**Kick-off: EC centrifugal fan for fan filter units**

Builders of ceiling fan filter units need a centrifugal fan with its own electronically commutated motor and control. It pushes room air through a fine filter, day and night, and is exchanged whole. We plan 20,000 a year.

**Duty**
- 1,100 m³/h against 250 Pa, for five years without a stop.
- Supply 48 V DC, varying from 36 to 57 V. Full duty is needed at 48 V; the fan must keep running over the whole range. At most 7 A continuous.
- Speed set by 0 to 10 V; a pulse signal reports the speed.
- Air from -25 to +60 °C.
- Motor and electronics to IP42. Rotating parts balanced to G6.3.
- Wiped with isopropanol while stopped.
- Units ship with the fan fitted, in any attitude. A knock along the axis must not make the wheel or rotor rub.

**Fit**
- Four M5 screws on a 90 mm circle, entering the fan 12 to 14 mm from a flat bracket.
- The cable leaves midway between two screws. There the bracket has a slot 35 mm wide, from 30 mm radius outward, with 25 mm of depth behind the mounting face.
- The unit's inlet nozzle has an end 211 mm across, 117.5 mm in front of the mounting face. The fan's inlet must lap over that end and stay 2.5 mm clear all round.
- Nothing beyond 350 mm diameter; at most 5 kg.
- The unit's terminals take 1.5 mm² ferrules and lie 500 mm from the motor along the cable's route.
- Air leaves into an open plenum all round the fan.

**Our shop**
We make small motors and pressed sheet-metal parts. We can't weld aluminium, and our moulding presses take nothing wider than 150 mm. Final assembly is by hand.

## Design

**What the duty asks of the shaft**

The air power is 1,100/3,600 × 250 = 76 W. I allow 150 W at the shaft, so the wheel may be as poor as 51% efficient. At 2,000 rpm that is 150/209 = 0.72 N·m. Starting at the 10.4 A current limit gives at most 1.9 N·m, which sizes the torque path.

**1. A free wheel in the plenum**

The plenum takes air all round, so a scroll would only collect air to release it again. Inside 350 mm a scroll leaves room for a wheel of about 230 mm, which needs some 2,770 rpm for the same tip speed. Forward-curved blades depend on a scroll, so they go too. I choose six backward-curved blades in a 318 mm wheel with a 70 mm outlet.

**2. The motor inside the wheel**

The nozzle fixes the depth at 119.5 mm. Outlet and neck use 100.8 mm of it. The 18.7 mm left behind the wheel can't hold a 50 mm stator, so the motor stands in the wheel's middle and the electronics lie behind it.

An inner rotor in the same 102 mm can would have an air gap about 55 mm across. With the rotor outside, the gap is 85 mm across. Torque grows with the square, so the inner rotor gives about 0.4 of it. The outer rotor also carries the wheel directly, with its weight between the bearings. The price is a cup that stands in the neck and blocks (102.4/220)² = 22% of it.

**3. A wheel without welds or large mouldings**

Back plate, shroud and blades are pressed from 1.5 mm aluminium 5052-H32. The same wheel in steel would add about 1.8 kg and break the 5 kg limit. A moulded wheel is too wide for our presses.

Each blade weighs about 57 g, with its centre near 118 mm radius. It pulls 0.057 × 0.118 × 209.4² = 295 N, about 50 N on each of its six 4 mm rivets. Pegs in the back plate locate the blades, and two jig holes in each plate align the plates.

**4. Centring and balancing the wheel**

The cup's rim is turned to 101.9 mm and enters the back plate's 102 mm opening. The 0.05 mm offset of a 0.92 kg wheel makes 46 g·mm. G6.3 allows 30 µm, or about 74 g·mm for 2.46 kg of rotating parts. Clips on the two rim lips correct the rest: 0.2 g at 158 mm is 32 g·mm a step.

Five M5 screws hold the wheel to a steel flange welded on the cup. Extruded collars lengthen the threads from 2.66 to 4.66 mm.

**5. A motor for 48 V**

Nine teeth face six ferrite magnets across 0.7 mm. Each phase has three coils of 22 turns. With an estimated 0.5 mWb a tooth, the back voltage at 2,000 rpm is √3 × 3 × 22 × 2π × 100 × 0.0005 = 36 V. That leaves 12 V for resistance and switching at 48 V. At 36 V the fan runs, but slower.

The 3 mm cup wall closes the magnetic circuit. Three Hall sensors read the magnets' rear overhang.

**6. Bearings that survive a knock**

Two 6001 bearings sit against shoulders in one tube. A spring of about 70 N, three times the rotor's weight, takes out the end play in any attitude. A knock toward the bracket closes a 0.3 mm gap between hub and front inner ring, while the cup's rim still has 0.7 mm of its 1.0 mm left. The other way, the retaining ring pulls the rear bearing against its shoulder.

The stator grips only a band between the bearing seats, so it doesn't pinch them. Hot aluminium loosens its hold on the outer rings, so retaining compound holds them as well.

**7. Keeping dust and drips out**

The cup overlaps a step of the housing by 9.5 mm, with a gap of 0.76 mm at the narrowest. The cover bears metal to metal on four pads, so the mounting screws don't load the foam gasket, which is squeezed from 1.5 to 1 mm. A terminal carrier and a second gasket close the window between stator and electronics.

**8. A cable clear of the wheel**

A rubber sleeve leads the cable backward at 35° into the bracket's slot, reaching 18.6 mm behind the mounting face. Inside, a clamp takes the pull, and staking compound keeps movement off the solder joints.

**Making**
- Shroud, back plate, blades: pressed, then pierced. Blade flanges both open along the press stroke.
- Cup: deep-drawn DC01 with a generous corner; the spigot is turned after welding.
- Rotor flange: stamped DC01; threads cut after bending, because they lie 1.6 mm from the bend.
- Housing and cover: die-cast A380 with draft. Both bearing seats are bored in one chucking.
- Hub: zinc, cast through the cup's base and round the shaft.
- Shaft: C45, turned, hardened, ground.
- Magnets: pressed, fired, ground on plain arcs.
- Stack: stamped, interlocked laminations; coils needle-wound through 3 mm slot mouths.
- Insulators and terminal carrier: moulded PA6-GF30. Grommet: moulded EPDM.
- Gaskets, thermal pad and label: die-cut. Preload spring: coiled from wire.
- Board: etched, populated, varnished.
- Bought: bearings, retaining ring, dust cap, screws, rivets, clips, pins, sensors, thermal protector, cable clamp, ferrules, and the cable, which comes cut, stripped and ferruled.

**Assembly**
1. Wind the stator, push the terminal carrier over its leads, solder them to the pins and dip it in varnish.
2. Press the bearings into the housing, stick on the carrier gasket, then press in the stator.
3. Weld flange to cup, turn the spigot, cast the hub, paint, glue the magnets.
4. Put the spring on the hub's sleeve and slide the rotor in; the shaft enters the front bearing before the magnets reach the stack. Fit retaining ring and dust cap.
5. Fit grommet, cable and clamp to the cover; solder cores and sensors to the board.
6. Stick in the thermal pad, screw in the board, solder the pins, lay on the gasket, close the cover.
7. Rivet the wheel, thread the cable through it, and pass it over the 101.5 mm housing onto the spigot.
8. Screw on, balance, test.

**Check against the brief**
- 1,100 m³/h at 250 Pa: to be tested.
- Five years, 43,800 h: to be tested. At 200 N equivalent load and a 5.1 kN rating, bearing fatigue life is 25.5³ million turns, or 138,000 h, so grease and capacitors decide. Hot air shortens the capacitors' life. They aren't in the model yet; their life and the grease's must be worked out for 60 °C air.
- 36 to 57 V: to be tested; full speed is not expected at 36 V.
- 7 A: to be tested; estimated maximum 6.15 A.
- 0 to 10 V control and speed pulses: one core each; to be tested.
- -25 to +60 °C: to be tested.
- IP42: to be tested. The rotor has no drain, so water that gets in can stay. The cup needs one, unless the buyer rules out running with the inlet down; that is still open.
- G6.3: to be tested on every fan.
- Isopropanol: to be tested on paint and label. The wheel is bare metal; wiping must not move the clips.
- Axial knock: clearances met; strength to be tested.
- Mounting screws: met; the cover takes the first 5 mm, which leaves 7 to 9 mm in the thread, and threads run to 15 mm depth.
- Cable slot: met by the sleeve, midway between two screws, 13.2 mm wide of 35 mm and 18.6 mm deep of 25 mm. The cable behind it needs 23.2 mm, if it is tied level on a 28 mm bend.
- Nozzle: clearance met, with 4.5 mm a side; the overlap is 2 mm nominal. A depth error of 1.8 mm would leave only 0.2 mm, and a knock can take 0.3 mm, so the depth tolerances of fan and unit must be added up before release.
- Diameter: met, 318.4 mm over the clips, the cable apart.
- Mass: met, 4.35 kg.
- Terminals: met, 600 mm of cable with 1.5 mm² ferrules.
- Our shop's limits: met; no aluminium weld, no moulding over 150 mm.
- 20,000 a year, assembled by hand: to be tested in a pilot run.

**Weak spots**
- Blade stress is estimated just under 100 MPa against a fatigue limit of 115 MPa, so the wheel needs an endurance test. Before that, the peaks at rivet holes and bends must be worked out; if they exceed the limit, the blades need thicker sheet.
- The rotor comes off only after five pins are unsoldered.
- The cable has no fuse of its own, so the unit must protect it and tie it away from the wheel. The buyer has yet to confirm both.

design.py (build123d, millimetres) builds the pieces and their assembly, and ends with product, the parts list, where each made piece names the folder of its shop programs. Its other words: bodies: what moves as one, the first standing still; joins: how the copies of a body hold; joints: a tree, each at 0 in the pose drawn; flexible: thin and springy; order: each copy with the way it comes from, and how far; show: about six seconds of the product at work; stands: false if it is held, hung or bolted down; mounted: what a wall, door or bench holds; set: formed after fitting; part_of: the larger machine; in_place: wound, tied or threaded where it sits; yearly: how many are made in a year; spec: the ratings, loads, sizes and flows of such a product; harnesses: wires and cables with their ends, holds and runs, cut to length. Part 1 of 2:

FILE: design.py
"""Backward-curved EC centrifugal fan for a fan filter unit: 310 wheel, 48 V DC, 190 W, 2000 rpm."""
from math import cos, radians, sin, tan

from build123d import *

# Levels (_Z) run along the fan's axis from the mounting face to the inlet; angles are seen from the inlet.
BASE = (Align.CENTER, Align.CENTER, Align.MIN)

# Wheel
WHEEL_R, NECK_R, DEPTH, OUTLET = 159, 110, 119.5, 70
PLATE_T, LIP, LIP_BEND, NECK_BEND = 1.52, 8.2, 3.1, 22
BACK_Z = 18.7
SHROUD_Z = BACK_Z + OUTLET
DISH_R, DISH_FOOT_R, DISH_H, DISH_BEND, OPENING_R = 73.5, 82.5, 5.3, 4, 51
SEAT_R, SEAT_H, SEAT_SLOPE = 10, 1, 1.8
JIG_D, JIG_ANGLES, JIG_BACK_R, JIG_SHROUD_R = 5.5, (71.5, 311.5), 90, 145.5
ARROW_R, ARROW_ANGLE = 97.5, 253
CLIP_T, CLIP_SPAN, CLIP_FRONT_ANGLE, CLIP_REAR_ANGLE = 0.2, 4, 331, 295  # each fan gets its own clips, to G6.3 in two planes

# Blade: part of a cone; its angles count from the middle rivet of the rear flange
BLADES, BLADE_T, BLADE_BEND, BLADE_TIP_R = 6, 1.52, 2.5, 156.5
CONE_AT, CONE_TURN, CONE_R, CONE_LEAN = (-60.5, 13.7), 50, 130.5, 9
LEADING_EDGE = [(-67, 0), (-72, 20), (-77.5, 48), (-75.5, 65), (-66, 75), (-51.5, 80.5), (-35, 83.5)]
TRAILING_EDGE = [(61, 82.5), (81, 0)]
FLANGE_EDGE, NOSE_ROOT, NOSE_RISE, NOSE_BEND = 6.5, -18, 19, 15
NOSE_LIP = [(155.2, -11), (153.5, -17.5, 5), (145, -23, 9), (141.3, -42, 10), (133, -58)]  # its free edge
RIBS = [[(-26, 24.5), (0, 20.5), (32.5, 19.5)], [(-24.5, 62), (0, 51), (27, 50)]]
RIB_R, RIB_H = 8, 2
REAR_ROW, REAR_RIVETS, PEGS = 138, (-25.5, 0, 25.5), (-12.5, 12.5)
FRONT_ROW, FRONT_RIVETS = 149, (-3, 6.5, 16)
RIVET_D, RIVET_HOLE, PEG_D, PEG_H = 4, 4.2, 3.8, 0.7

# Rotor
CUP_R, CUP_END_Z, CUP_BEND, LABEL_R = 51.2, 107, 6.1, 31
CUP_T, CUP_Z, RECESS_R, RECESS_H = 3.04, 22, 21, 2
SPIGOT_R, SPIGOT_L, SPIGOT_LEAD = OPENING_R - 0.05, 3.5, 0.4  # the cup's turned rim centres the wheel
FLANGE_Z = BACK_Z + DISH_H + SEAT_H
FLANGE_R, FLANGE_H, FLANGE_T, FLANGE_BEND, WELD_GAP, COLLAR_H = 70, 19, 2.66, 2, 0.05, 2
COLLAR_BORE = 4  # as extruded; it is drilled and tapped once the neck is formed
WHEEL_SCREW_R, WHEEL_SCREWS, WHEEL_SCREW_ANGLE, WHEEL_SCREW_HOLE = 60, 5, 39.5, 5.5
INDEX_R, INDEX_HOLES = 63.5, [(58, 6.5), (234, 4.5), (240, 4.5)]
HUB_R, HUB_DISC_R, HUB_Z, KEY_R, KEY_D, KEYS = 10, 19, 96, 15, 4, 6
STOP_R, STOP_GAP = 7.2, 0.3  # under a knock the hub meets the front bearing before the cup can reach the housing
SHAFT_D = 11.99  # 12 g5: the inner rings slide under the preload
SHAFT_Z, SHAFT_L, SHAFT_LEAD = 28.5, 76.5, 0.8  # its tip is in the front bearing before the magnets reach the stack
GROOVE_D, GROOVE_W = 11.5, 1.1  # DIN 471
POLES, MAGNET_SPAN, MAGNET_Z, MAGNET_L, AIR_GAP, GLUE = 6, 55, 37, 58, 0.7, 0.05

# Housing and cover; x points to the cable
CABLE_ANGLE, HOUSING_R, COVER_T = 28, 50.75, 4
MOUNT_R, MOUNT_ANGLES, MOUNT_DEPTH = 45, (45, 135, 225, 315), 15  # 4 x M5 (ISO 261) on a 90 circle
COVER_SCREW_R, COVER_SCREW_ANGLES, COVER_SCREW_Z, COVER_SCREW_DEPTH = 46.7, (53, 127, 233, 307), 2.3, 13.5
FIELD_DEPTH, DIMPLE_AT = 0.5, (12.5, 34.5)
NOTCH_X, NOTCH_TIP, NOTCH_KNEE, NOTCH_HALF, NOTCH_FOOT, NOTCH_Z = 31, 8.5, 44, 15, 10, 14
SLEEVE_AT, SLEEVE_RISE, SLEEVE_L, CABLE_D = (37.5, 0, 5.7), 35, 35, 7.6
ROOM_R, LAND_R, STEP_R, STEP_Z, FLOOR_Z, FLOOR_T = 46.5, 49.75, 47.4, 21, 28.5, 3
MOUNT_BOSS_R, COVER_BOSS_R, POCKET_R, POCKET_D, POCKET_DEPTH = 6, 4.8, 42.7, 5.6, 10
GASKET_T, SQUEEZE, GROMMET_SQUEEZE, GROMMET_BACK = 1.5, 0.5, 0.6, -7
RIM_GAP = 0.2  # the housing's rim stays clear, so the cover bears on its screw pads alone
RIM_Z, SEAL_Z = COVER_T + RIM_GAP, COVER_T + GASKET_T - SQUEEZE
CABLE_BEND, BELL_R = 28, 4.7  # the sheath levels out through the grommet's bell mouth, on over three diameters
CLAMP_W, CLAMP_T, CLAMP_HOLES, CLAMP_DEPTH, CLAMP_BITE = 6, 1, 16, 8.4, 0.6  # cradle and saddle each bite the sheath
CLAMP_X = SLEEVE_AT[0] - CABLE_BEND * sin(radians(SLEEVE_RISE)) - CLAMP_W / 2
CLAMP_Z = SLEEVE_AT[2] + CABLE_BEND * (1 - cos(radians(SLEEVE_RISE)))
TUBE_R, TUBE_END_Z, TUBE_BORE_R, TUBE_MOUTH_R, TUBE_PLAY = 18, 89, 12.5, 14.3, 0.06
KEYWAY_W, KEYWAY_X, KEYWAY_PLAY = 6, 16.5, 0.08  # a tongue of the stack sets the stator's angle
BAND_Z, BAND_L, BAND_FIT = 51, 16, 0.06  # the stack grips a knurled band, so it doesn't pinch the bearing seats
BEARING_R, BEARING_W, RACE_R, REAR_BEARING_Z, FRONT_BEARING_Z = 14, 8, 8.55, 36, 79  # 6001-2Z C3, ISO 15
BEARING_SEAT_R, BEARING_LEAD = BEARING_R - 0.01, 1.2  # 28 N7
SPRING_D, SPRING_WIRE, SPRING_L = 17.8, 1.6, HUB_Z - FRONT_BEARING_Z - BEARING_W

# Stator and electronics
TEETH, STACK_R, STACK_Z, STACK_L = 9, 42, 42, 50
TOOTH_W, YOKE_X, SHOE_X, SLOT_MOUTH = 7, 22.4, 38.3, 3
LINER_T, END_T, COIL_BUILD = 1.1, 1.2, 2.5  # the coils leave a lane of 2.4 for the needle
LINER = LINER_T + 0.25  # the room that a slot's lining takes, with its draft
BOARD_R, BOARD_T, BOARD_Z, BOARD_SCREWS = 42.7, 1.6, 25.6, [(-15, 31), (-15, -31), (37, 0)]
PAD_X, PAD_SIZE, PAD_T, PAD_SQUEEZE = -21.5, (11, 50), 2, 0.3
WINDOW_X, WINDOW_HALF, WINDOW_R, WINDOW_LAND = -29, 22, 42.6, 3.3
CARRIER_Z, CARRIER_T, POCKET_WALL, FUNNEL_H = FLOOR_Z + FLOOR_T + GASKET_T - SQUEEZE, 1.4, 0.8, 3.8
HALL_R, HALL_ANGLES, HALL_Z, HALL_SIZE, HALL_PITCH = 40.2, (160, 180, 200), 36.9, (1.5, 4.1, 3), 1.27
PHASE_PADS, PROTECTOR_PADS = [(-32, 17), (-32, 0), (-32, -17)], [(-32, 8.5), (-32, -8.5)]
PIN_SPOTS, PIN_D, PIN_L = PHASE_PADS + PROTECTOR_PADS, 1.8, 17
LEAD_HOLE, LEAD_FUNNEL, LEAD_OFFSET, LEAD_SIDES = 1.4, 2.2, 3, (90, 90, 270, 225, 135)  # each hole lies toward its lead
CORE_PADS = {"blue": (18, 9), "yellow": (18, 3), "white": (18, -3), "red": (18, -9)}

# Supply cable: each core's pad, net and amps, and the free lengths
CORES = {"red": ("J1", "VIN", 6.15), "blue": ("J2", "RETURN", 6.15), "yellow": ("J3", "CONTROL", 0.001), "white": ("J4", "TACH", 0.01)}
CABLE_L, CORE_L, FERRULE_L = 600, 62, 14  # from the housing's rim to the ferrules' tips
SHEATH_L, BEND_L = CABLE_L - CORE_L - FERRULE_L, round((SLEEVE_L + CLAMP_W) / 2 + CABLE_BEND * radians(SLEEVE_RISE), 1)
STUB_L, LOOP_L, TAIL_L = 16, 70, {"blue": 28, "yellow": 27, "white": 28, "red": 31}  # under the cover
LOOP_WAY = [(-10, -3, 9), (-21, 0, 9), (-24, 10, 11), (-17, 15, 15)]  # between the capacitors, short of the pins
STAKE_AT, STAKE_ALONG, TAIL_X, TAIL_Z = (-4, 5, 18.8), (1, -0.6, -0.2), 4, 16  # from here the cores fan out to their pads
CABLE_WAY = [(100, 70, -35), (140, 130, -25), (150, 160, 50), (150, 110, 130), (150, 0, 150), (125, -100, 130), (60, -160, 120)]
SHEATH_END, SHEATH_ALONG = (-6, -154, 116), (-1, 0.2, -0.2)
FERRULES = {"blue": ((-23, -107, 131.5), (-14, 0, -2)), "yellow": ((-18.5, -107, 125), (-10, 0, -4)),
            "white": ((-23.5, -106, 125), (-10, 0, -4)), "red": ((-18, -110, 131.5), (-16, 0, -16))}

# Winding: where its wire enters and leaves a coil, and the spiral on which it crosses the rear coil heads
WIRE_D, PHASE_AMPS, FIRST_TEETH = 1.2, 5.6, {"U": 3, "V": 4, "W": 5}
COIL_SIDE, LINK_Z = TOOTH_W / 2 + LINER + COIL_BUILD, STACK_Z - 2 * END_T - COIL_BUILD - WIRE_D / 2
START, FINISH = Vector(29.5, COIL_SIDE + WIRE_D / 2), Vector(25.5, -COIL_SIDE - WIRE_D / 2)
LINK_R, LINK_PITCH, LINK_ANGLES = 26, 1.75, (46, 66, 84)
STAR_TOOTH, STAR_AT, STAR_Z, PROTECTOR_L = 6, Vector(34.5, -COIL_SIDE - 2), 50, 16
LEAD_Z, SOLDER_Z = (CARRIER_Z + 4.8, CARRIER_Z - 1.4), 27  # each lead runs straight through the carrier, then bends to its pin
BOND_L, LINK_L, STAR_L, LEAD_L = 19, 36, {"U": 26, "V": 39, "W": 39}, (22, 16, 20, 15, 20)  # free lengths


def polar(r, angle, z=0):
    return Vector(r * cos(radians(angle)), r * sin(radians(angle)), z)


def outline(*corners):
    """A face through corners (u, v), or (u, v, radius) where they are rounded."""
    with BuildSketch() as sketch:
        with BuildLine():
            Polyline([c[:2] for c in corners], close=True)
        make_face()
        for u, v, radius in (c for c in corners if len(c) == 3):
            fillet(sketch.vertices().sort_by_distance((u, v, 0))[0], radius)
    return sketch.sketch


def turned(*corners, start=0, span=360):
    """The outline through corners (r, z), revolved about Z."""
    with BuildPart() as body:
        with BuildSketch(Plane.XZ):
            add(outline(*corners))
        revolve(axis=Axis.Z, revolution_arc=span)
    return body.part.rotate(Axis.Z, start)


def ring(inner, outer, z0, z1):
    return turned((inner, z0), (outer, z0), (outer, z1), (inner, z1))


BLADE_PLACES = [Rot(Z=360 / BLADES * k) * Pos(CONE_AT) * Rot(Z=CONE_TURN) for k in range(BLADES)]
WHEEL_SCREW_SPOTS = [polar(WHEEL_SCREW_R, WHEEL_SCREW_ANGLE + 360 / WHEEL_SCREWS * k) for k in range(WHEEL_SCREWS)]
MOUNT_SPOTS = [polar(MOUNT_R, a) for a in MOUNT_ANGLES]
COVER_SCREW_SPOTS = [polar(COVER_SCREW_R, a) for a in COVER_SCREW_ANGLES]
CLAMP_SPOTS = [Vector(CLAMP_X, side * CLAMP_HOLES / 2, CLAMP_Z) for side in (1, -1)]
LEAD_SPOTS = [Vector(p) + polar(LEAD_OFFSET, a) for p, a in zip(PIN_SPOTS, LEAD_SIDES)]
SLEEVE = Plane(SLEEVE_AT, x_dir=(0, 1, 0), z_dir=(cos(radians(SLEEVE_RISE)), 0, -sin(radians(SLEEVE_RISE))))
TOOTH_PITCH = 360 / TEETH


def on_blades(row, angles):
    """Where a row of holes of every blade lies on the wheel."""
    return [(place * Pos(polar(row, a))).position for place in BLADE_PLACES for a in angles]


def cone_r(height):
    return CONE_R + height * tan(radians(CONE_LEAN))


# ---------------------------------------------------------------- wheel

def make_shroud(pierced=True):
    t, top = PLATE_T, DEPTH - SHROUD_Z
    with BuildPart() as shroud:
        add(turned((WHEEL_R, LIP), (WHEEL_R, 0, LIP_BEND + t), (NECK_R, 0, NECK_BEND), (NECK_R, top),
                   (NECK_R + t, top), (NECK_R + t, t, NECK_BEND - t), (WHEEL_R - t, t, LIP_BEND), (WHEEL_R - t, LIP)))
        with Locations(on_blades(FRONT_ROW, FRONT_RIVETS[:1])):  # coined flat seats for the rivets at the neck
            with Locations((0, 0, 0.02)):
                Cone(4.4, 6.4, t - 0.1, align=BASE)
            with Locations((0, 0, t - 0.02)):
                Cone(3.9, 5.9, t, align=BASE, mode=Mode.SUBTRACT)
        if pierced:
            with Locations(on_blades(FRONT_ROW, FRONT_RIVETS)):
                Hole(RIVET_HOLE / 2)
            with Locations([polar(JIG_SHROUD_R, a) for a in JIG_ANGLES]):
                Hole(JIG_D / 2)
    return shroud.part


def make_back_plate(pierced=True):
    t, lag = PLATE_T, 0.3 * PLATE_T
    with BuildPart() as plate:
        add(turned((OPENING_R, DISH_H), (DISH_R, DISH_H, DISH_BEND + t), (DISH_FOOT_R, 0, DISH_BEND),
                   (WHEEL_R, 0, LIP_BEND + t), (WHEEL_R, -LIP), (WHEEL_R - t, -LIP), (WHEEL_R - t, -t, LIP_BEND),
                   (DISH_FOOT_R - lag, -t, DISH_BEND + t), (DISH_R - lag, DISH_H - t, DISH_BEND), (OPENING_R, DISH_H - t)))
        add(ring(0, OPENING_R, DISH_H - t, DISH_H))
        with Locations(WHEEL_SCREW_SPOTS):  # sunk screw seats lie flat on the rotor flange
            with Locations((0, 0, DISH_H)):
                Cone(SEAT_R + SEAT_SLOPE, SEAT_R, SEAT_H, align=BASE)
            with Locations((0, 0, DISH_H - t)):
                Cone(SEAT_R - lag + SEAT_SLOPE, SEAT_R - lag, SEAT_H, align=BASE, mode=Mode.SUBTRACT)
        with Locations(on_blades(REAR_ROW, PEGS)):  # half-sheared pegs locate the blades
            Cylinder(PEG_D / 2, PEG_H, align=BASE)
            with Locations((0, 0, -t)):
                Cylinder(PEG_D / 2, PEG_H, align=BASE, mode=Mode.SUBTRACT)
        with BuildSketch():  # coined arrow: the way it turns
            with PolarLocations(ARROW_R, 1, ARROW_ANGLE):
                add(outline((0, -15), (5, -7), (2, -7), (2, 15), (-2, 15), (-2, -7), (-5, -7)))
        extrude(amount=-0.2, mode=Mode.SUBTRACT)
        if pierced:
            Hole(OPENING_R)
            with Locations(on_blades(REAR_ROW, REAR_RIVETS)):
                Hole(RIVET_HOLE / 2)
            with Locations([polar(JIG_BACK_R, a) for a in JIG_ANGLES]):
                Hole(JIG_D / 2)
            with Locations(WHEEL_SCREW_SPOTS):
                Hole(WHEEL_SCREW_HOLE / 2)
    return plate.part


def rib(way, radius):
    """A bent rod with round ends through three (angle, height) of the blade, whose crown forms a rib."""
    with BuildPart() as rod:
        with BuildLine():
            arc = ThreePointArc([polar(cone_r(h) + BLADE_T + RIB_H - RIB_R, a, h + 1) for a, h in way])
        with BuildSketch(Plane(arc @ 0, z_dir=arc % 0, x_dir=(arc % 0).cross(Vector(0, 0, -1)))):
            Circle(radius)
        sweep()
        fillet(rod.faces().filter_by(GeomType.PLANE).edges(), radius - 0.5)
    return rod.part


def blade_channel(inset, reach):
    """What lies outside the blade's cone and between its flanges; the front one rises along the neck."""
    top, high = OUTLET - inset, DEPTH - BACK_Z
    with BuildPart() as channel:
        add(turned((cone_r(inset) + inset, inset, BLADE_BEND + BLADE_T - inset), (reach, inset), (reach, high),
                   (cone_r(high) + inset, high), start=-38, span=80))
        with BuildSketch(Plane.YZ):  # flat under its rivets and straight along the press's stroke
            root = NOSE_ROOT - inset * tan(radians(NOSE_RISE / 2))
            add(outline((reach, -1), (reach, top), (root, top, NOSE_BEND + inset),
                        (-reach, top + (reach + root) * tan(radians(NOSE_RISE))), (-reach, -1)))
        extrude(amount=reach + 1, mode=Mode.INTERSECT)
        cone = channel.faces().filter_by(GeomType.CONE)[0]
        fillet(cone.edges().filter_by_position(Axis.Z, top - 1, high), BLADE_BEND + BLADE_T - inset)
    return channel.part


def make_blade(pierced=True):
    t, top, rear, front = BLADE_T, OUTLET, REAR_ROW + FLANGE_EDGE, FRONT_ROW + FLANGE_EDGE
    with BuildPart() as blade:
        add(blade_channel(0, front))
        add(blade_channel(t, front + 1), mode=Mode.SUBTRACT)
        add(turned((rear, -1), (front + 1, -1), (front + 1, 2 * t), (rear, 2 * t), start=180), mode=Mode.SUBTRACT)
        with BuildSketch(Plane.XY.offset(top - 2 * t)):  # the front flange runs on as a lip that carries the nose clear of the neck
            add(outline((front + 5, 0), *NOSE_LIP, (front + 5, NOSE_LIP[-1][1])))
        extrude(amount=top / 2, dir=(0, 0, 1), mode=Mode.SUBTRACT)
        for way in RIBS:
            add(rib(way, RIB_R) - turned((0, 0), (CONE_R + t / 2, 0), (cone_r(top) + t / 2, top), (0, top), start=180))
            add(rib(way, RIB_R - t), mode=Mode.SUBTRACT)
        with BuildSketch(Plane.YZ):
            with BuildLine():
                Spline(LEADING_EDGE)
                Polyline(LEADING_EDGE[-1], *TRAILING_EDGE, LEADING_EDGE[0])
            make_face()
        extrude(amount=2 * CONE_R, mode=Mode.INTERSECT)
        with Locations(BLADE_PLACES[0].inverse()):  # trimmed to the rim
            add(ring(0, BLADE_TIP_R, -1, DEPTH), mode=Mode.INTERSECT)
        if pierced:
            with Locations([polar(REAR_ROW, a) for a in REAR_RIVETS + PEGS], [polar(FRONT_ROW, a, top) for a in FRONT_RIVETS]):
                Cylinder(RIVET_HOLE / 2, 3 * t, mode=Mode.SUBTRACT)
    return blade.part


def make_rivet():
    """Blind rivet to ISO 15977, as set."""
    r, grip = RIVET_D / 2, PLATE_T + BLADE_T
    return turned((1.1, -2), (1.1, 1.3), (2.6, 1.3, 2), (3.75, 0.5), (3.75, 0), (r, 0), (r, -grip), (2.7, -grip),
                  (2.7, -grip - 2.4, 0.8), (1.7, -grip - 2.6), (1.7, -grip - 4.2, 1.2), (0, -grip - 4.2), (0, -2))


def make_balance_clip():
    """Its origin lies on the wheel's axis, at the lip's edge; the jaws stand closer than the lip is thick."""
    t, outer, inner = CLIP_T, WHEEL_R, WHEEL_R - PLATE_T + 0.15
    return turned((outer, 0), (outer, -7), (outer + t, -7), (outer + t, t, t), (inner - t, t, t),
                  (inner - t, -3.5), (inner, -3.5), (inner, 0), start=-CLIP_SPAN / 2, span=CLIP_SPAN)


# ---------------------------------------------------------------- rotor

def make_rotor_cup(pierced=True):
    """Its origin lies in the closed end's outer face."""
    t, rim, r, h = CUP_T, CUP_Z - CUP_END_Z, RECESS_R, RECESS_H
    with BuildPart() as cup:
        add(turned((0, -h), (r, -h, 6), (r + 6, 0, 6 + t), (CUP_R, 0, CUP_BEND + t), (CUP_R, rim), (CUP_R - t, rim),
                   (CUP_R - t, -t, CUP_BEND), (r + 6.4, -t, 6), (r + 0.4, -h - t, 6 + t), (0, -h - t)))
        if pierced:
            Hole(HUB_R)
            with PolarLocations(KEY_R, KEYS):
                Hole(KEY_D / 2)
            add(turned((SPIGOT_R - SPIGOT_LEAD, rim), (CUP_R, rim), (CUP_R, rim + SPIGOT_L + SPIGOT_LEAD), (SPIGOT_R, rim + SPIGOT_L),
                       (SPIGOT_R, rim + SPIGOT_LEAD)), mode=Mode.SUBTRACT)
    return cup.part


def make_rotor_flange(pierced=True):
    t, r = FLANGE_T, CUP_R + WELD_GAP
    with BuildPart() as flange:
        add(turned((FLANGE_R, 0), (r, 0, FLANGE_BEND + t), (r, FLANGE_H), (r + t, FLANGE_H), (r + t, t, FLANGE_BEND), (FLANGE_R, t)))
        with Locations(WHEEL_SCREW_SPOTS):  # extruded holes lengthen the M5 threads
            Cylinder((COLLAR_BORE + t) / 2, t + COLLAR_H, align=BASE)
            Hole((5 if pierced else COLLAR_BORE) / 2)
        if pierced:
            for angle, d in INDEX_HOLES:
                with Locations(polar(INDEX_R, angle)):
                    Hole(d / 2)
    return flange.part


def make_hub():
    """Cast round the shaft's knurl and through the holes of the cup; origin as the cup's"""
    h, under, foot = RECESS_H, -RECESS_H - CUP_T, HUB_Z - CUP_END_Z
    stop = foot - SPRING_L + STOP_GAP
    with BuildPart() as hub:
        add(turned((0, 0), (HUB_DISC_R - 0.3, 0), (HUB_DISC_R, -h), (HUB_R, -h), (HUB_R, under), (HUB_DISC_R, under),
                   (HUB_DISC_R - 0.3, under - h), (HUB_R, under - h, 1.5), (HUB_R - 0.3, foot),
                   (STOP_R, foot, 0.3), (STOP_R - 0.15, stop), (0, stop)))
        with PolarLocations(KEY_R, KEYS):
            add(ring(0, KEY_D / 2, under, -h))
        with Locations((0, 0, SHAFT_Z - CUP_END_Z)):
            add(make_shaft(), mode=Mode.SUBTRACT)
    return hub.part


def make_shaft():
    groove = REAR_BEARING_Z - SHAFT_Z
    with BuildPart() as shaft:
        Cylinder(SHAFT_D / 2, SHAFT_L, align=BASE)
        chamfer(shaft.edges().filter_by(GeomType.CIRCLE), SHAFT_LEAD)
        add(ring(GROOVE_D / 2, SHAFT_D, groove - GROOVE_W, groove), mode=Mode.SUBTRACT)
    return shaft.part


def make_magnet(stock=0):
    inner, outer = STACK_R + AIR_GAP - stock, CUP_R - CUP_T - GLUE + stock
    with BuildPart() as magnet:
        add(turned((inner, 0), (outer, 0), (outer, MAGNET_L), (inner, MAGNET_L), start=-MAGNET_SPAN / 2, span=MAGNET_SPAN))
        chamfer(magnet.edges().filter_by(Axis.Z), 0.8 + stock)
        chamfer(magnet.edges().filter_by(GeomType.CIRCLE).sort_by(SortBy.RADIUS)[:2], 0.6 + stock)
    return magnet.part


def make_label():
    return ring(0, LABEL_R, 0, 0.15)


# ---------------------------------------------------------------- housing

def notch_plan(more=0):
    """The grommet's notch in the cover."""
    side = [(NOTCH_X - more, NOTCH_TIP + 0.6 * more, 1), (NOTCH_KNEE - 0.25 * more, NOTCH_HALF + more, 1), (60, NOTCH_HALF + more)]
    return outline(*[(x, -y, *r) for x, y, *r in side], *side[::-1])


def notch_gap(more=0):
    """The grommet's notch in the housing's wall."""
    side = [(NOTCH_HALF + more + 0.3, -2), (NOTCH_HALF + more, COVER_T), (NOTCH_FOOT + more, NOTCH_Z + more, 1.5)]
    with BuildPart() as gap:
        with BuildSketch(Plane.YZ):
            add(outline(*side, *[(-y, *rest) for y, *rest in side[::-1]]))
        extrude(amount=60)
    return gap.part


def window_plan(more=0):
    """The window in the housing's floor"""
    with BuildSketch() as window:
        Circle(WINDOW_R + more)
        with Locations((WINDOW_X + more, 0)):
            Rectangle(WINDOW_R, 2 * (WINDOW_HALF + more), align=(Align.MAX, Align.CENTER), mode=Mode.INTERSECT)
        fillet(window.vertices(), 1.5 + more)
    return window.sketch


def housing_room():
    """The room for the electronics, with its window to the stator"""
    top, lean = COVER_T - 1, 0.8
    with BuildPart() as room:
        add(turned((0, top), (ROOM_R, top), (ROOM_R - 0.6, STEP_Z - 3.5), (STEP_R - 3, STEP_Z - 1.5), (STEP_R - 3.4, FLOOR_Z, 0.8), (0, FLOOR_Z)))
        for spots, r in ((MOUNT_SPOTS, MOUNT_BOSS_R), (COVER_SCREW_SPOTS, COVER_BOSS_R)):
            with Locations([p + (0, 0, top) for p in spots]):
                Cone(r, r + lean, FLOOR_Z - top, align=BASE, mode=Mode.SUBTRACT)
        with Locations([(x, y, BOARD_Z) for x, y in BOARD_SCREWS]):
            Cone(3.3, 3.7, FLOOR_Z - BOARD_Z, align=BASE, mode=Mode.SUBTRACT)
        with BuildSketch(Plane.XY.offset(BOARD_Z + PAD_T - PAD_SQUEEZE)):  # the transistors' cooling ledge
            with Locations((PAD_X, 0)):
                RectangleRounded(*PAD_SIZE, 2)
        extrude(amount=FLOOR_T, taper=-8, mode=Mode.SUBTRACT)
        fillet(room.faces().sort_by(Axis.Z)[-1].inner_wires().edges(), 0.8)
        with BuildSketch(Plane.XY.offset(FLOOR_Z)):
            add(window_plan())
        extrude(amount=FLOOR_T, taper=5)
    return room.part


def boss_pockets():
    """These core out the roots of the screw bosses from the stator's side"""
    with BuildPart() as pockets:
        with BuildSketch(Plane.XY.offset(FLOOR_Z + FLOOR_T)):
            with Locations([polar(POCKET_R, a) for a in MOUNT_ANGLES]):
                Circle(POCKET_D / 2)
        extrude(amount=-POCKET_DEPTH, taper=3)
        fillet(pockets.edges().group_by(Axis.Z)[0], 1)
    return pockets.part


def make_housing():
    front, tube, shoulder = FLOOR_Z + FLOOR_T, TUBE_R - TUBE_PLAY / 2, REAR_BEARING_Z + BEARING_W
    with BuildPart() as housing:
        add(turned((0, SEAL_Z), (LAND_R, SEAL_Z), (LAND_R, RIM_Z), (HOUSING_R, RIM_Z), (HOUSING_R, STEP_Z),
                   (STEP_R, STEP_Z, 0.8), (STEP_R - 0.3, front, 0.8), (TUBE_R + 2, front, 1.5), (TUBE_R + 1.6, STACK_Z),
                   (tube, STACK_Z), (tube, TUBE_END_Z - 2), (tube - 0.5, TUBE_END_Z), (0, TUBE_END_Z)))
        add(ring(0, TUBE_R + BAND_FIT / 2, BAND_Z, BAND_Z + BAND_L))
        add(housing_room(), mode=Mode.SUBTRACT)
        add(notch_gap(), mode=Mode.SUBTRACT)
        add(boss_pockets(), mode=Mode.SUBTRACT)
        add(turned((0, FLOOR_Z), (TUBE_MOUTH_R, FLOOR_Z), (TUBE_MOUTH_R, REAR_BEARING_Z - BEARING_LEAD),
                   (BEARING_SEAT_R, REAR_BEARING_Z), (BEARING_SEAT_R, shoulder), (TUBE_BORE_R, shoulder),
                   (TUBE_BORE_R, FRONT_BEARING_Z), (BEARING_SEAT_R, FRONT_BEARING_Z), (BEARING_SEAT_R, TUBE_END_Z - BEARING_LEAD),
                   (TUBE_MOUTH_R, TUBE_END_Z), (0, TUBE_END_Z)), mode=Mode.SUBTRACT)
        with BuildSketch(Plane.YZ.offset(KEYWAY_X)):
            SlotCenterPoint((0, TUBE_END_Z), (0, STACK_Z), KEYWAY_W)
        extrude(amount=5, mode=Mode.SUBTRACT)
        with Locations(MOUNT_SPOTS):
            Cylinder(5 / 2, MOUNT_DEPTH, align=BASE, mode=Mode.SUBTRACT)
            Cylinder(4.2 / 2, MOUNT_DEPTH + 3, align=BASE, mode=Mode.SUBTRACT)
        with Locations(COVER_SCREW_SPOTS):
            Cylinder(2.5 / 2, COVER_SCREW_DEPTH, align=BASE, mode=Mode.SUBTRACT)
            Cylinder(2.05 / 2, COVER_SCREW_DEPTH + 2, align=BASE, mode=Mode.SUBTRACT)
        with Locations(BOARD_SCREWS):
            Hole(3 / 2)
    return housing.part


def screw_pads(more=0):
    """Round each pair of screws the cover bears on the housing, metal on metal"""
    with BuildSketch() as pads:
        for a, b in zip(MOUNT_SPOTS, COVER_SCREW_SPOTS):
            for p, width in ((a, 7.6), (b, 5)):
                SlotCenterPoint(1.1 * p, p, width + 2 * more)
            SlotCenterPoint((a + b) / 2, b, 4.6 + 2 * more)
            add(outline(*[tuple(p)[:2] for p in (a, b, 1.2 * b, 1.2 * a)]))
    return pads.sketch


def clamp_holes():
    """Cored holes for the cable clamp's thread-forming screws"""
    with BuildPart() as holes:
        with Locations([p - (0, 0, CLAMP_DEPTH) for p in CLAMP_SPOTS]):
            Cone(1.26, 1.44, CLAMP_DEPTH, align=BASE)
    return holes.part


def make_cover():
    with BuildPart() as cover:
        Cone(HOUSING_R - 0.2, HOUSING_R, COVER_T, align=BASE)
        split(bisect_by=Plane.YZ.offset(0.18 - HOUSING_R))  # the gate is trimmed off here
        with BuildSketch(Plane.XY.offset(COVER_T)):
            add(screw_pads())
            Circle(LAND_R - 0.4, mode=Mode.INTERSECT)
        extrude(amount=SEAL_Z - COVER_T, dir=(0, 0, 1), taper=5)
        with BuildSketch():
            add(notch_plan(0.1))
        extrude(amount=COVER_T, taper=3, mode=Mode.SUBTRACT)
        with BuildSketch() as fields:  # two sectors and the middle field lie a little lower
            for side in (0, 180):
                add(outline((0, 0), (32, 56), (-32, 56)), rotation=side)
            Circle(29.5, mode=Mode.SUBTRACT)
            add(Circle(25.5, mode=Mode.PRIVATE) & Rectangle(22, 60, mode=Mode.PRIVATE))
            fillet(fields.vertices(), 2.5)
        extrude(amount=FIELD_DEPTH, dir=(0, 0, 1), taper=30, mode=Mode.SUBTRACT)
        with Locations(DIMPLE_AT):
            Cone(3.6, 2.8, 1.5, align=BASE, mode=Mode.SUBTRACT)
        with Locations(MOUNT_SPOTS):
            Cone(3, 2.7, SEAL_Z, align=BASE, mode=Mode.SUBTRACT)
        with Locations(COVER_SCREW_SPOTS):
            Cone(3, 2.75, COVER_SCREW_Z, align=BASE, mode=Mode.SUBTRACT)
            Cone(1.8, 1.45, SEAL_Z, align=BASE, mode=Mode.SUBTRACT)
        with BuildSketch():  # each counterbore opens into the mounting hole beside it
            for a, b in zip(MOUNT_SPOTS, COVER_SCREW_SPOTS):
                SlotCenterPoint((a + b) / 2, b, 2.6)
        extrude(amount=COVER_SCREW_Z, taper=6, mode=Mode.SUBTRACT)
        high = CLAMP_Z - COVER_T  # a cradle between two bosses takes the cable clamp
        with BuildSketch(Plane.XY.offset(COVER_T)):
            with Locations((CLAMP_X, 0)):
                Rectangle(4.4, CLAMP_HOLES)
        extrude(amount=high, taper=3)
        with Locations([p - (0, 0, high) for p in CLAMP_SPOTS]):
            Cone(3.6, 3.2, high, align=BASE)
        fillet(cover.faces().filter_by(Plane.XY).sort_by(SortBy.AREA)[-1].inner_wires().sort_by_distance(CLAMP_SPOTS[0])[0].edges(), 0.8)
        add(clamp_holes(), mode=Mode.SUBTRACT)
        with Locations((CLAMP_X, 0, CLAMP_Z + CLAMP_BITE)):
            Cylinder(CABLE_D / 2, CLAMP_W, rotation=(0, 90, 0), mode=Mode.SUBTRACT)
    return cover.part


def make_gasket():
    with BuildPart() as gasket:
        with BuildSketch():
            Circle(LAND_R)
            Circle(ROOM_R - 0.1, mode=Mode.SUBTRACT)
            for spots, r in ((MOUNT_SPOTS, MOUNT_BOSS_R), (COVER_SCREW_SPOTS, COVER_BOSS_R)):
                with Locations(spots):
                    Circle(r + 1)
            Circle(LAND_R - 0.2, mode=Mode.INTERSECT)
            add(screw_pads(0.2), mode=Mode.SUBTRACT)  # it passes inside the screws
            add(notch_plan(-0.3), mode=Mode.SUBTRACT)
        extrude(amount=GASKET_T)
    return gasket.part


def grommet_hollow():
    """The slanted hollow from which the sleeve rises."""
    with BuildPart() as hollow:
        with BuildSketch():
            add(notch_plan(-1.5))
        extrude(amount=NOTCH_Z)
        add(notch_gap(-2), mode=Mode.INTERSECT)
        split(bisect_by=SLEEVE)
    return hollow.part


def grommet_bore():
    """The sleeve is stretched over the sheath and seals it; inside, the bore opens as a bell mouth"""
    r = CABLE_D / 2 - 0.5
    return SLEEVE.location * turned((0, -SLEEVE_L), (BELL_R, -SLEEVE_L), (BELL_R, GROMMET_BACK), (r, 0), (r, SLEEVE_L), (0, SLEEVE_L))


def make_grommet():
    with BuildPart() as grommet:
        with BuildSketch():
            add(notch_plan(0.5))
        extrude(amount=NOTCH_Z + 1)
        add(notch_gap(GROMMET_SQUEEZE), mode=Mode.INTERSECT)
        Cylinder(HOUSING_R, 4 * NOTCH_Z, rotation=(0, 0, 180), mode=Mode.INTERSECT)
        with BuildSketch(Plane.XY.offset(COVER_T - GROMMET_SQUEEZE)):  # its collar is trapped behind cover and wall
            add(notch_plan(2.5))
            Circle(ROOM_R - 0.6, mode=Mode.INTERSECT)
        extrude(amount=NOTCH_Z)
        split(bisect_by=SLEEVE.offset(GROMMET_BACK))
        add(grommet_hollow(), mode=Mode.SUBTRACT)
        with Locations(SLEEVE):
            Cone(6.6, 5.2, SLEEVE_L, align=BASE)
        add(grommet_bore(), mode=Mode.SUBTRACT)
    return grommet.part


# ---------------------------------------------------------------- stator and electronics

def slot(inset):
    """The winding slot between the first two teeth, less a lining."""
    half, y = TOOTH_PITCH / 2, TOOTH_W / 2 + inset
    side = [Vector(YOKE_X + inset, y), Vector(SHOE_X - inset, y)]
    root, mouth = (polar(p.X / cos(radians(half)), half) for p in side)
    other = [Vector(p.X, -p.Y).rotate(Axis.Z, TOOTH_PITCH) for p in side[::-1]]
    return outline(*[(p.X, p.Y) for p in (root, *side, mouth, *other)])


def make_stack():
    with BuildPart() as stack:
        with BuildSketch():
            Circle(STACK_R)
            Circle(TUBE_R, mode=Mode.SUBTRACT)
            with Locations((KEYWAY_X + 0.2, 0)):
                RectangleRounded(3, KEYWAY_W - KEYWAY_PLAY, 0.3, align=(Align.MIN, Align.CENTER))
            with PolarLocations(0, TEETH):
                add(slot(0), mode=Mode.SUBTRACT)
            with PolarLocations(STACK_R, TEETH, TOOTH_PITCH / 2):
                Rectangle(10, SLOT_MOUTH, mode=Mode.SUBTRACT)
        extrude(amount=STACK_L)
    return stack.part


def winding_ways():
    """The room inside the slots' linings, with their mouths; it widens toward the stack's end at z = 0."""
    with BuildPart() as ways:
        with BuildSketch(Plane.XY.offset(-STACK_L / 2)):
            with PolarLocations(0, TEETH):
                add(slot(LINER))
            with PolarLocations(STACK_R, TEETH, TOOTH_PITCH / 2):
                Rectangle(10, SLOT_MOUTH)
        extrude(amount=STACK_L / 2 + END_T, dir=(0, 0, 1), taper=-0.5)
    return ways.part


def make_insulator():
    """An end plate on z = 0 with guides for the coils, and linings that reach halfway down the slots."""
    reach, guide = STACK_L / 2 - 0.3, END_T + COIL_BUILD + 0.3
    with BuildPart() as insulator:
        with BuildSketch():
            with PolarLocations(0, TEETH):
                add(slot(0.03))
        extrude(amount=-reach, taper=0.5)
        add(ring(TUBE_R + 2.5, STACK_R - 0.6, 0, END_T))
        add(winding_ways(), mode=Mode.SUBTRACT)
        with BuildSketch(Plane.XY.offset(END_T)):
            for x, width in ((YOKE_X + LINER_T - END_T / 2, 14), (SHOE_X - LINER_T + END_T / 2, 17)):
                with PolarLocations(x, TEETH):
                    Rectangle(END_T, width)
        extrude(amount=guide, taper=1)
        with BuildSketch(*[Plane.YZ.rotated((0, 0, TOOTH_PITCH * k)).offset(YOKE_X + LINER / 2) for k in range(TEETH)]):
            half = TOOTH_W / 2 + LINER_T  # a rounded crown carries the wire over each tooth
            add(outline((-half, END_T), (half, END_T), (half - 0.05, 2 * END_T, 1.1), (0.05 - half, 2 * END_T, 1.1)))
        extrude(amount=SHOE_X - YOKE_X - LINER)
    return insulator.part


def make_coil():
    """Two layers of 11 turns of 1.12 wire round one tooth, which runs along Z."""
    wide, long = TOOTH_W + 2 * LINER, STACK_L + 4 * END_T
    with BuildPart() as coil:
        with BuildSketch():
            RectangleRounded(wide + 2 * COIL_BUILD, long + 2 * COIL_BUILD, END_T + COIL_BUILD)
            RectangleRounded(wide, long, END_T, mode=Mode.SUBTRACT)
        extrude(amount=SHOE_X - YOKE_X - 2 * LINER)
    return coil.part


def sensor_pockets(wall=0):
    """Closed pockets with funnel mouths hold the Hall sensors to the stator's teeth; z = 0 is the carrier's rear face."""
    end = STACK_Z - END_T - CARRIER_Z - POCKET_WALL + wall
    with BuildPart() as pocket:
        for z, play in ((0, 1.8), (FUNNEL_H, 0.2), (end, 0.1)):
            with BuildSketch(Plane.XY.offset(z)):
                Rectangle(*[size + play + 2 * wall for size in HALL_SIZE[:2]])
        loft(ruled=True)
    return [Rot(Z=a) * Pos(X=HALL_R) * pocket.part for a in HALL_ANGLES]


def make_terminal_carrier():
    """It sits on the stator, holds the winding's pins and the sensors, and closes the housing's window."""
    top, guide = STACK_Z - END_T - CARRIER_Z, YOKE_X - 0.15
    with BuildPart() as carrier:
        with BuildSketch():
            add(window_plan(WINDOW_LAND + 0.2))
            Rectangle(-WINDOW_X, 30, align=(Align.MAX, Align.CENTER))
            Circle(guide - 1, mode=Mode.SUBTRACT)
        extrude(amount=CARRIER_T)
        add(turned((guide - 1.4, 0), (guide + 0.1, 0), (guide, top), (guide - 1.2, top)))  # centres inside the insulator's guides
        add(sensor_pockets(POCKET_WALL))
        add(sensor_pockets(), mode=Mode.SUBTRACT)
        with BuildSketch(Plane.XY.offset(top)):  # a tongue in the slot's mouth sets its angle
            with Locations((1.1 - STACK_R, 0)):
                Rectangle(1.4, SLOT_MOUTH - 0.1)
        extrude(amount=4, taper=1)
        with Locations([(x, y, -2.5) for x, y in PIN_SPOTS]):
            Cone(PIN_D, PIN_D + 0.1, 2.5, align=BASE)
            Hole(PIN_D / 2 - 0.04)
        with Locations(LEAD_SPOTS):  # funnels take the leads through beside their pins; varnish seals them
            Cone(LEAD_HOLE / 2, LEAD_FUNNEL / 2, CARRIER_T, align=BASE, mode=Mode.SUBTRACT)
    return carrier.part


def make_carrier_gasket():
    with BuildPart() as gasket:
        with BuildSketch():
            add(window_plan(WINDOW_LAND))
            add(window_plan(), mode=Mode.SUBTRACT)
        extrude(amount=GASKET_T)
    return gasket.part


def make_board():
    with BuildPart() as board:
        with BuildSketch() as sketch:
            Circle(BOARD_R)
            with Locations([0.75 * a + 0.35 * b for a, b in zip(MOUNT_SPOTS, COVER_SCREW_SPOTS)]):
                Circle(13, mode=Mode.SUBTRACT)
            with Locations(BOARD_SCREWS):
                Circle(3.2 / 2, mode=Mode.SUBTRACT)
            with Locations(*PIN_SPOTS, *CORE_PADS.values()):
                Circle(2.15 / 2, mode=Mode.SUBTRACT)
            with Locations([Rot(Z=a) * Pos(HALL_R, k * HALL_PITCH) for a in HALL_ANGLES for k in (-1, 0, 1)]):
                Circle(0.75 / 2, mode=Mode.SUBTRACT)
        extrude(amount=BOARD_T)
    return board.part


def make_thermal_pad():
    with BuildPart() as pad:
        with BuildSketch():
            RectangleRounded(*PAD_SIZE, 2)
        extrude(amount=PAD_T)
    return pad.part


def make_spring():
    return ring(SPRING_D / 2 - SPRING_WIRE, SPRING_D / 2, 0, SPRING_L)


# ---------------------------------------------------------------- standard parts

def make_hall_sensor():
    with BuildPart() as sensor:
        Box(*HALL_SIZE, align=BASE)
        with BuildSketch():
            with GridLocations(0, HALL_PITCH, 1, 3):
                Rectangle(0.45, 0.45)
        extrude(amount=-14.5)
    return sensor.part


def make_terminal_pin():
    """Its point finds the board's hole before the sensors reach their pockets."""
    return turned((0, 0), (PIN_D / 2, 0), (PIN_D / 2, 1 - PIN_L), (0.3, -PIN_L), (0, -PIN_L))


def make_protector():
    with BuildPart() as protector:
        Box(5.8, 2.6, PROTECTOR_L)
        fillet(protector.edges().filter_by(Axis.Z), 0.6)
    return protector.part


def make_inner_ring():
    w, bore = BEARING_W, 12 / 2
    return turned((bore, 0), (RACE_R, 0), (RACE_R, w / 4), (RACE_R - 1.4, w / 2, 2), (RACE_R, 0.75 * w), (RACE_R, w), (bore, w))


def make_outer_ring():
    """With its shields, and the row of balls that runs in the inner ring's groove"""
    w, r = BEARING_W, RACE_R + 0.03
    return turned((r + 1.5, 0), (BEARING_R, 0, 0.3), (BEARING_R, w, 0.3), (r + 1.5, w), (r, 0.75 * w), (r - 1.4, w / 2, 2), (r, w / 4))


def make_retaining_ring():
    with BuildPart() as circlip:
        with BuildSketch():
            with Locations((-0.35, 0)):
                Circle(7.2)
            with Locations((7.1, 2.4), (7.1, -2.4)):
                Circle(1.6)
                Circle(1.7 / 2, mode=Mode.SUBTRACT)
            Circle(GROOVE_D / 2, mode=Mode.SUBTRACT)
            Rectangle(10, 1.5, align=(Align.MIN, Align.CENTER), mode=Mode.SUBTRACT)
        extrude(amount=-1)
    return circlip.part

def make_dust_cap():
    """A plug whose rim seats on the housing's floor; two barbs on its thin skirt grip the bore."""
    r = TUBE_MOUTH_R - 0.3
    barbs = [p for z in (1.5, 3.5) for p in ((r, z), (r + 0.45, z), (r, z + 1.5))]
    return turned((0, -2), (r + 1, -2, 1), (r + 1, 0), (r, 0), *barbs, (r, 5.5), (r - 1, 5.5), (r - 1, -1), (0, -1))


def make_cable_clamp():
    """A saddle that squeezes the sheath into the cover's cradle until its ears meet the bosses"""
    with BuildPart() as clamp:
        with BuildSketch():
            SlotCenterToCenter(CLAMP_HOLES, CLAMP_W, rotation=90)
            with GridLocations(0, CLAMP_HOLES, 1, 2):
                Circle(3.2 / 2, mode=Mode.SUBTRACT)
        extrude(amount=CLAMP_T)
        with Locations(Plane.YZ.shift_origin((0, 0, -CLAMP_BITE))):
            Cylinder(CABLE_D / 2 + CLAMP_T, CLAMP_W)
            Hole(CABLE_D / 2)
        split(bisect_by=Plane.XY)
    return clamp.part


def screw(d, length, head_d, head_h, torx, washer_d=0):
    """A pan head screw with a six-lobed socket."""
    with BuildPart() as part:
        add(turned((0, -length), (0.38 * d, -length), (d / 2, 0.12 * d - length), (d / 2, 0), (head_d / 2, 0),
                   (head_d / 2, head_h, 0.55 * head_h), (0, head_h)))
        if washer_d:
            Cylinder(washer_d / 2, 1, align=BASE)
        with BuildSketch(Plane.XY.offset(head_h)):
            Circle(torx / 2)
            with PolarLocations(0.53 * torx, 6):
                Circle(0.17 * torx, mode=Mode.SUBTRACT)
        extrude(amount=-head_h / 2, mode=Mode.SUBTRACT)
    return part.part


def make_wheel_screw():
    return screw(5, 12, 9.5, 3.7, 4.5, washer_d=12.5)


def make_cover_screw():
    return screw(2.5, 10, 5, 2.1, 2.4)


def make_board_screw():
    return screw(3, 6, 5.6, 2.4, 2.8)


def make_clamp_screw():
    return screw(3, 8, 5.6, 2.4, 2.8)


def make_ferrule():
    """Wire ferrule to DIN 46228-4; its collar stands on z = 0."""
    neck = FERRULE_L - 8
    return turned((1.7, 0), (2, 0), (2, neck - 1), (1.05, neck), (1.05, FERRULE_L), (0.85, FERRULE_L), (0.85, neck - 0.5), (1.7, neck - 1.5))


# ---------------------------------------------------------------- assembly

FAN = Plane((0, 0, WHEEL_R), x_dir=(0, -1, 0), z_dir=(-1, 0, 0)).location
STATOR = FAN * Rot(Z=CABLE_ANGLE)
FLIP = Rot(X=180)
TOOTH_PLACES = [STATOR * Rot(Z=TOOTH_PITCH * k) for k in range(TEETH)]
PROTECTOR = Rot(Z=4 * TOOTH_PITCH) * Pos(33.5, COIL_SIDE + 1.3, STACK_Z + PROTECTOR_L / 2)
FERRULE_PLACES = {colour: FAN * Pos(at) * Rot(*lean) * Rot(X=-90) for colour, (at, lean) in FERRULES.items()}

if __name__ == "__main__":
    blade, rivet, clip, magnet, coil = make_blade(), make_rivet(), make_balance_clip(), make_magnet(), make_coil()
    insulator = make_insulator()
    assembly = Compound(children=[
        STATOR * make_housing(),  # Housing-1
        STATOR * make_cover(),  # Cover-1
        STATOR * Pos(Z=COVER_T) * make_gasket(),  # Gasket-1
        STATOR * make_grommet(),  # Grommet-1
        STATOR * Pos(CLAMP_X, 0, CLAMP_Z) * make_cable_clamp(),  # Cable clamp-1
        *[STATOR * Pos(p) * Pos(Z=CLAMP_T) * make_clamp_screw() for p in CLAMP_SPOTS],  # Clamp screw
        *[STATOR * Pos(p) * Pos(Z=COVER_SCREW_Z) * FLIP * make_cover_screw() for p in COVER_SCREW_SPOTS],  # Cover screw
        STATOR * Pos(Z=BOARD_Z) * FLIP * make_board(),  # Board-1
        STATOR * Pos(PAD_X, 0, BOARD_Z) * make_thermal_pad(),  # Thermal pad-1
        *[STATOR * Pos(x, y, BOARD_Z - BOARD_T) * FLIP * make_board_screw() for x, y in BOARD_SCREWS],  # Board screw
        *[STATOR * Rot(Z=a) * Pos(HALL_R, 0, HALL_Z) * make_hall_sensor() for a in HALL_ANGLES],  # Hall sensor
        STATOR * Pos(Z=STACK_Z) * make_stack(),  # Stator stack-1
        STATOR * Pos(Z=STACK_Z) * FLIP * insulator,  # Insulator-1
        STATOR * Pos(Z=STACK_Z + STACK_L) * insulator,  # Insulator-2
        *[tooth * Pos(YOKE_X + LINER, 0, STACK_Z + STACK_L / 2) * Plane.YZ.location * coil for tooth in TOOTH_PLACES],  # Coil
        STATOR * PROTECTOR * make_protector(),  # Thermal protector-1
        STATOR * Pos(Z=CARRIER_Z) * make_terminal_carrier(),  # Terminal carrier-1
        *[STATOR * Pos(x, y, CARRIER_Z + CARRIER_T) * make_terminal_pin() for x, y in PIN_SPOTS],  # Terminal pin
        STATOR * Pos(Z=FLOOR_Z + FLOOR_T) * make_carrier_gasket(),  # Carrier gasket-1
        *[STATOR * Pos(Z=z) * make_outer_ring() for z in (REAR_BEARING_Z, FRONT_BEARING_Z)],  # Bearing outer ring
        *[FAN * Pos(Z=z) * make_inner_ring() for z in (REAR_BEARING_Z, FRONT_BEARING_Z)],  # Bearing inner ring
        STATOR * Pos(Z=FLOOR_Z) * make_dust_cap(),  # Dust cap-1
        FAN * Pos(Z=SHAFT_Z) * make_shaft(),  # Shaft-1
        FAN * Pos(Z=REAR_BEARING_Z) * make_retaining_ring(),  # Retaining ring-1
        FAN * Pos(Z=HUB_Z - SPRING_L) * make_spring(),  # Preload spring-1
        FAN * Pos(Z=CUP_END_Z) * make_hub(),  # Hub-1
        FAN * Pos(Z=CUP_END_Z) * make_rotor_cup(),  # Rotor cup-1
        FAN * Pos(Z=CUP_END_Z) * make_label(),  # Label-1
        FAN * Pos(Z=FLANGE_Z) * make_rotor_flange(),  # Rotor flange-1
        *[FAN * Rot(Z=360 / POLES * k) * Pos(Z=MAGNET_Z) * magnet for k in range(POLES)],  # Magnet
        FAN * Pos(Z=BACK_Z) * make_back_plate(),  # Back plate-1
        *[FAN * Pos(Z=BACK_Z) * place * blade for place in BLADE_PLACES],  # Blade
        FAN * Pos(Z=SHROUD_Z) * make_shroud(),  # Shroud-1
        *[FAN * Pos(p) * Pos(Z=BACK_Z - PLATE_T) * FLIP * rivet for p in on_blades(REAR_ROW, REAR_RIVETS)],  # Rivet
        *[FAN * Pos(p) * Pos(Z=SHROUD_Z + PLATE_T) * rivet for p in on_blades(FRONT_ROW, FRONT_RIVETS)],  # Rivet
        *[FAN * Pos(p) * Pos(Z=FLANGE_Z - SEAT_H - PLATE_T) * FLIP * make_wheel_screw() for p in WHEEL_SCREW_SPOTS],  # Wheel screw
        FAN * Rot(Z=CLIP_FRONT_ANGLE) * Pos(Z=SHROUD_Z + LIP) * clip,  # Balance clip-1
        FAN * Rot(Z=CLIP_REAR_ANGLE) * Pos(Z=BACK_Z - LIP) * FLIP * clip,  # Balance clip-2
        *[place * make_ferrule() for place in FERRULE_PLACES.values()],  # Ferrule
    ])


def copies(name, last, first=1):
    return [f"{name}-{k}" for k in range(first, last + 1)]


def spot(place, point):
    return (place * Pos(point)).position


def spots(place, points):
    return [spot(place, p) for p in points]


# ---------------------------------------------------------------- wiring

def node(place, at, **words):
    """A harness's end or hold, brought from this place into the product's frame."""
    ways = {word: spot(place, way) - place.position for word, way in words.items() if word in ("out", "along")}
    return {**words, **ways, "at": spot(place, at)}


def supply_cable():
    """It comes cut, stripped and ferruled; its cores run unbroken from the ferrules to the board.
    The sleeve seals it, the clamp takes pull and twist, and the loop lets the cover stand beside the open housing."""
    grip = Vector(CLAMP_X, 0, CLAMP_Z)
    ends = {"inner strip": node(STATOR, grip - (STUB_L, 0), by="strip", along=(-1, 0, 0)),
            "outer strip": node(FAN, SHEATH_END, by="strip", along=SHEATH_ALONG)}
    holds = {"sleeve": node(STATOR * SLEEVE.location, (0, 0, SLEEVE_L / 2), by="Grommet-1", along=(0, 0, 1)),
             "clamp": node(STATOR, grip, by="Cable clamp-1", along=(1, 0, 0), after="Clamp screw-1"),
             # a bead of polyurethane staking compound keeps the loop's movement off the solder joints
             "staking": node(STATOR, STAKE_AT, by="glue", on="Board-1", along=STAKE_ALONG, after="Board-1")}
    runs = [["inner strip", STUB_L, "clamp", BEND_L, "sleeve", SHEATH_L, *spots(FAN, CABLE_WAY), "outer strip"],
            {"via": ["inner strip", LOOP_L, *spots(STATOR, LOOP_WAY), "staking"], "cover": "ties"}]  # heat-stabilised, for 125 C
    wires = []
    for ferrule, (colour, place) in zip(copies("Ferrule", len(CORES)), FERRULE_PLACES.items()):
        (pad, net, amps), (x, y) = CORES[colour], CORE_PADS[colour]
        ends[colour] = node(place, (0, 0, 0), by="ferrule", drawn=ferrule, out=(0, 0, -1))
        ends[pad] = {"board": "Board-1", "ref": pad, "after": "Board-1"}
        tail = spots(STATOR, [(TAIL_X, 0.4 * y, TAIL_Z), (x, y, TAIL_Z)])
        runs += [["outer strip", CORE_L, colour], {"via": ["staking", TAIL_L[colour], *tail, pad], "dressed": True}]
        wires += [[net, f"{colour}.1", f"outer strip.{colour}", f"AWG16 {colour}", amps],
                  [net, f"inner strip.{colour}", f"{pad}.1", f"AWG16 {colour}", amps]]
    # The sheathed stretch of those four cores
    sheath = {"kind": "4x16AWG PVC cable, 105 C, 300 V", "d": CABLE_D, "from": "outer strip", "to": "inner strip", "amps": CORES["red"][2]}
    return {"name": "Supply cable", "after": "Grommet-1", "ends": ends, "holds": holds, "runs": runs, "wires": wires, "cables": [sheath]}


def lead(name, k, start, corner):
    """A stator lead: the terminal carrier is pushed over it, then it is soldered along its pin on the open side."""
    way = [LEAD_SPOTS[k] + (0, 0, z) for z in LEAD_Z]
    lap = Vector(PIN_SPOTS[k]) + polar((PIN_D + WIRE_D) / 2, LEAD_SIDES[k], SOLDER_Z)
    pin = node(STATOR, lap, by="solder", on=f"Terminal pin-{k + 1}", out=(way[1] - lap).normalized(), after="@terminals")
    return {"name": name, "after": start["on"], "ends": {"start": start, "pin": pin},
            "runs": [{"via": ["start", LEAD_L[k], corner, *spots(STATOR, way), "pin"], "dressed": True}]}


def coil_end(tooth, side):
    return node(TOOTH_PLACES[tooth], side + (0, 0, STACK_Z + 2), by="lead", on=f"Coil-{tooth + 1}", out=(0, 0, -1))


def winding_wire(net, start, end):
    return {"kind": "1 mm2 orange enamelled winding wire", "d": WIRE_D, "from": start, "to": end, "cores": [[net, "1", "1", "orange", PHASE_AMPS]]}


def phase_leads():
    """The start of each phase's first coil, with its enamel stripped for the pin."""
    return [{**lead(f"Lead {phase}", k, coil_end(tooth, START), spot(TOOTH_PLACES[tooth], START + (0, 0, STACK_Z - 1.5))),
             "cables": [winding_wire(phase, "start", "pin")]} for k, (phase, tooth) in enumerate(FIRST_TEETH.items())]


def protector_leads():
    """The protector comes with its two leads; it lies in the gate drivers' supply."""
    place, leads = STATOR * PROTECTOR, []
    for k, (net, x) in enumerate((("GATES", 1.5), ("+12V", -1.5)), len(PHASE_PADS)):
        start = node(place, (x, 0, -PROTECTOR_L / 2), by="lead", on="Thermal protector-1", out=(0, 0, -1))
        leads += [{**lead(f"Protector {net}", k, start, spot(place, (x, 0, -PROTECTOR_L / 2 - 2.5))),
                   "wires": [[net, "start.1", "pin.1", "AWG22 PTFE white", 0.02]]}]
    return leads
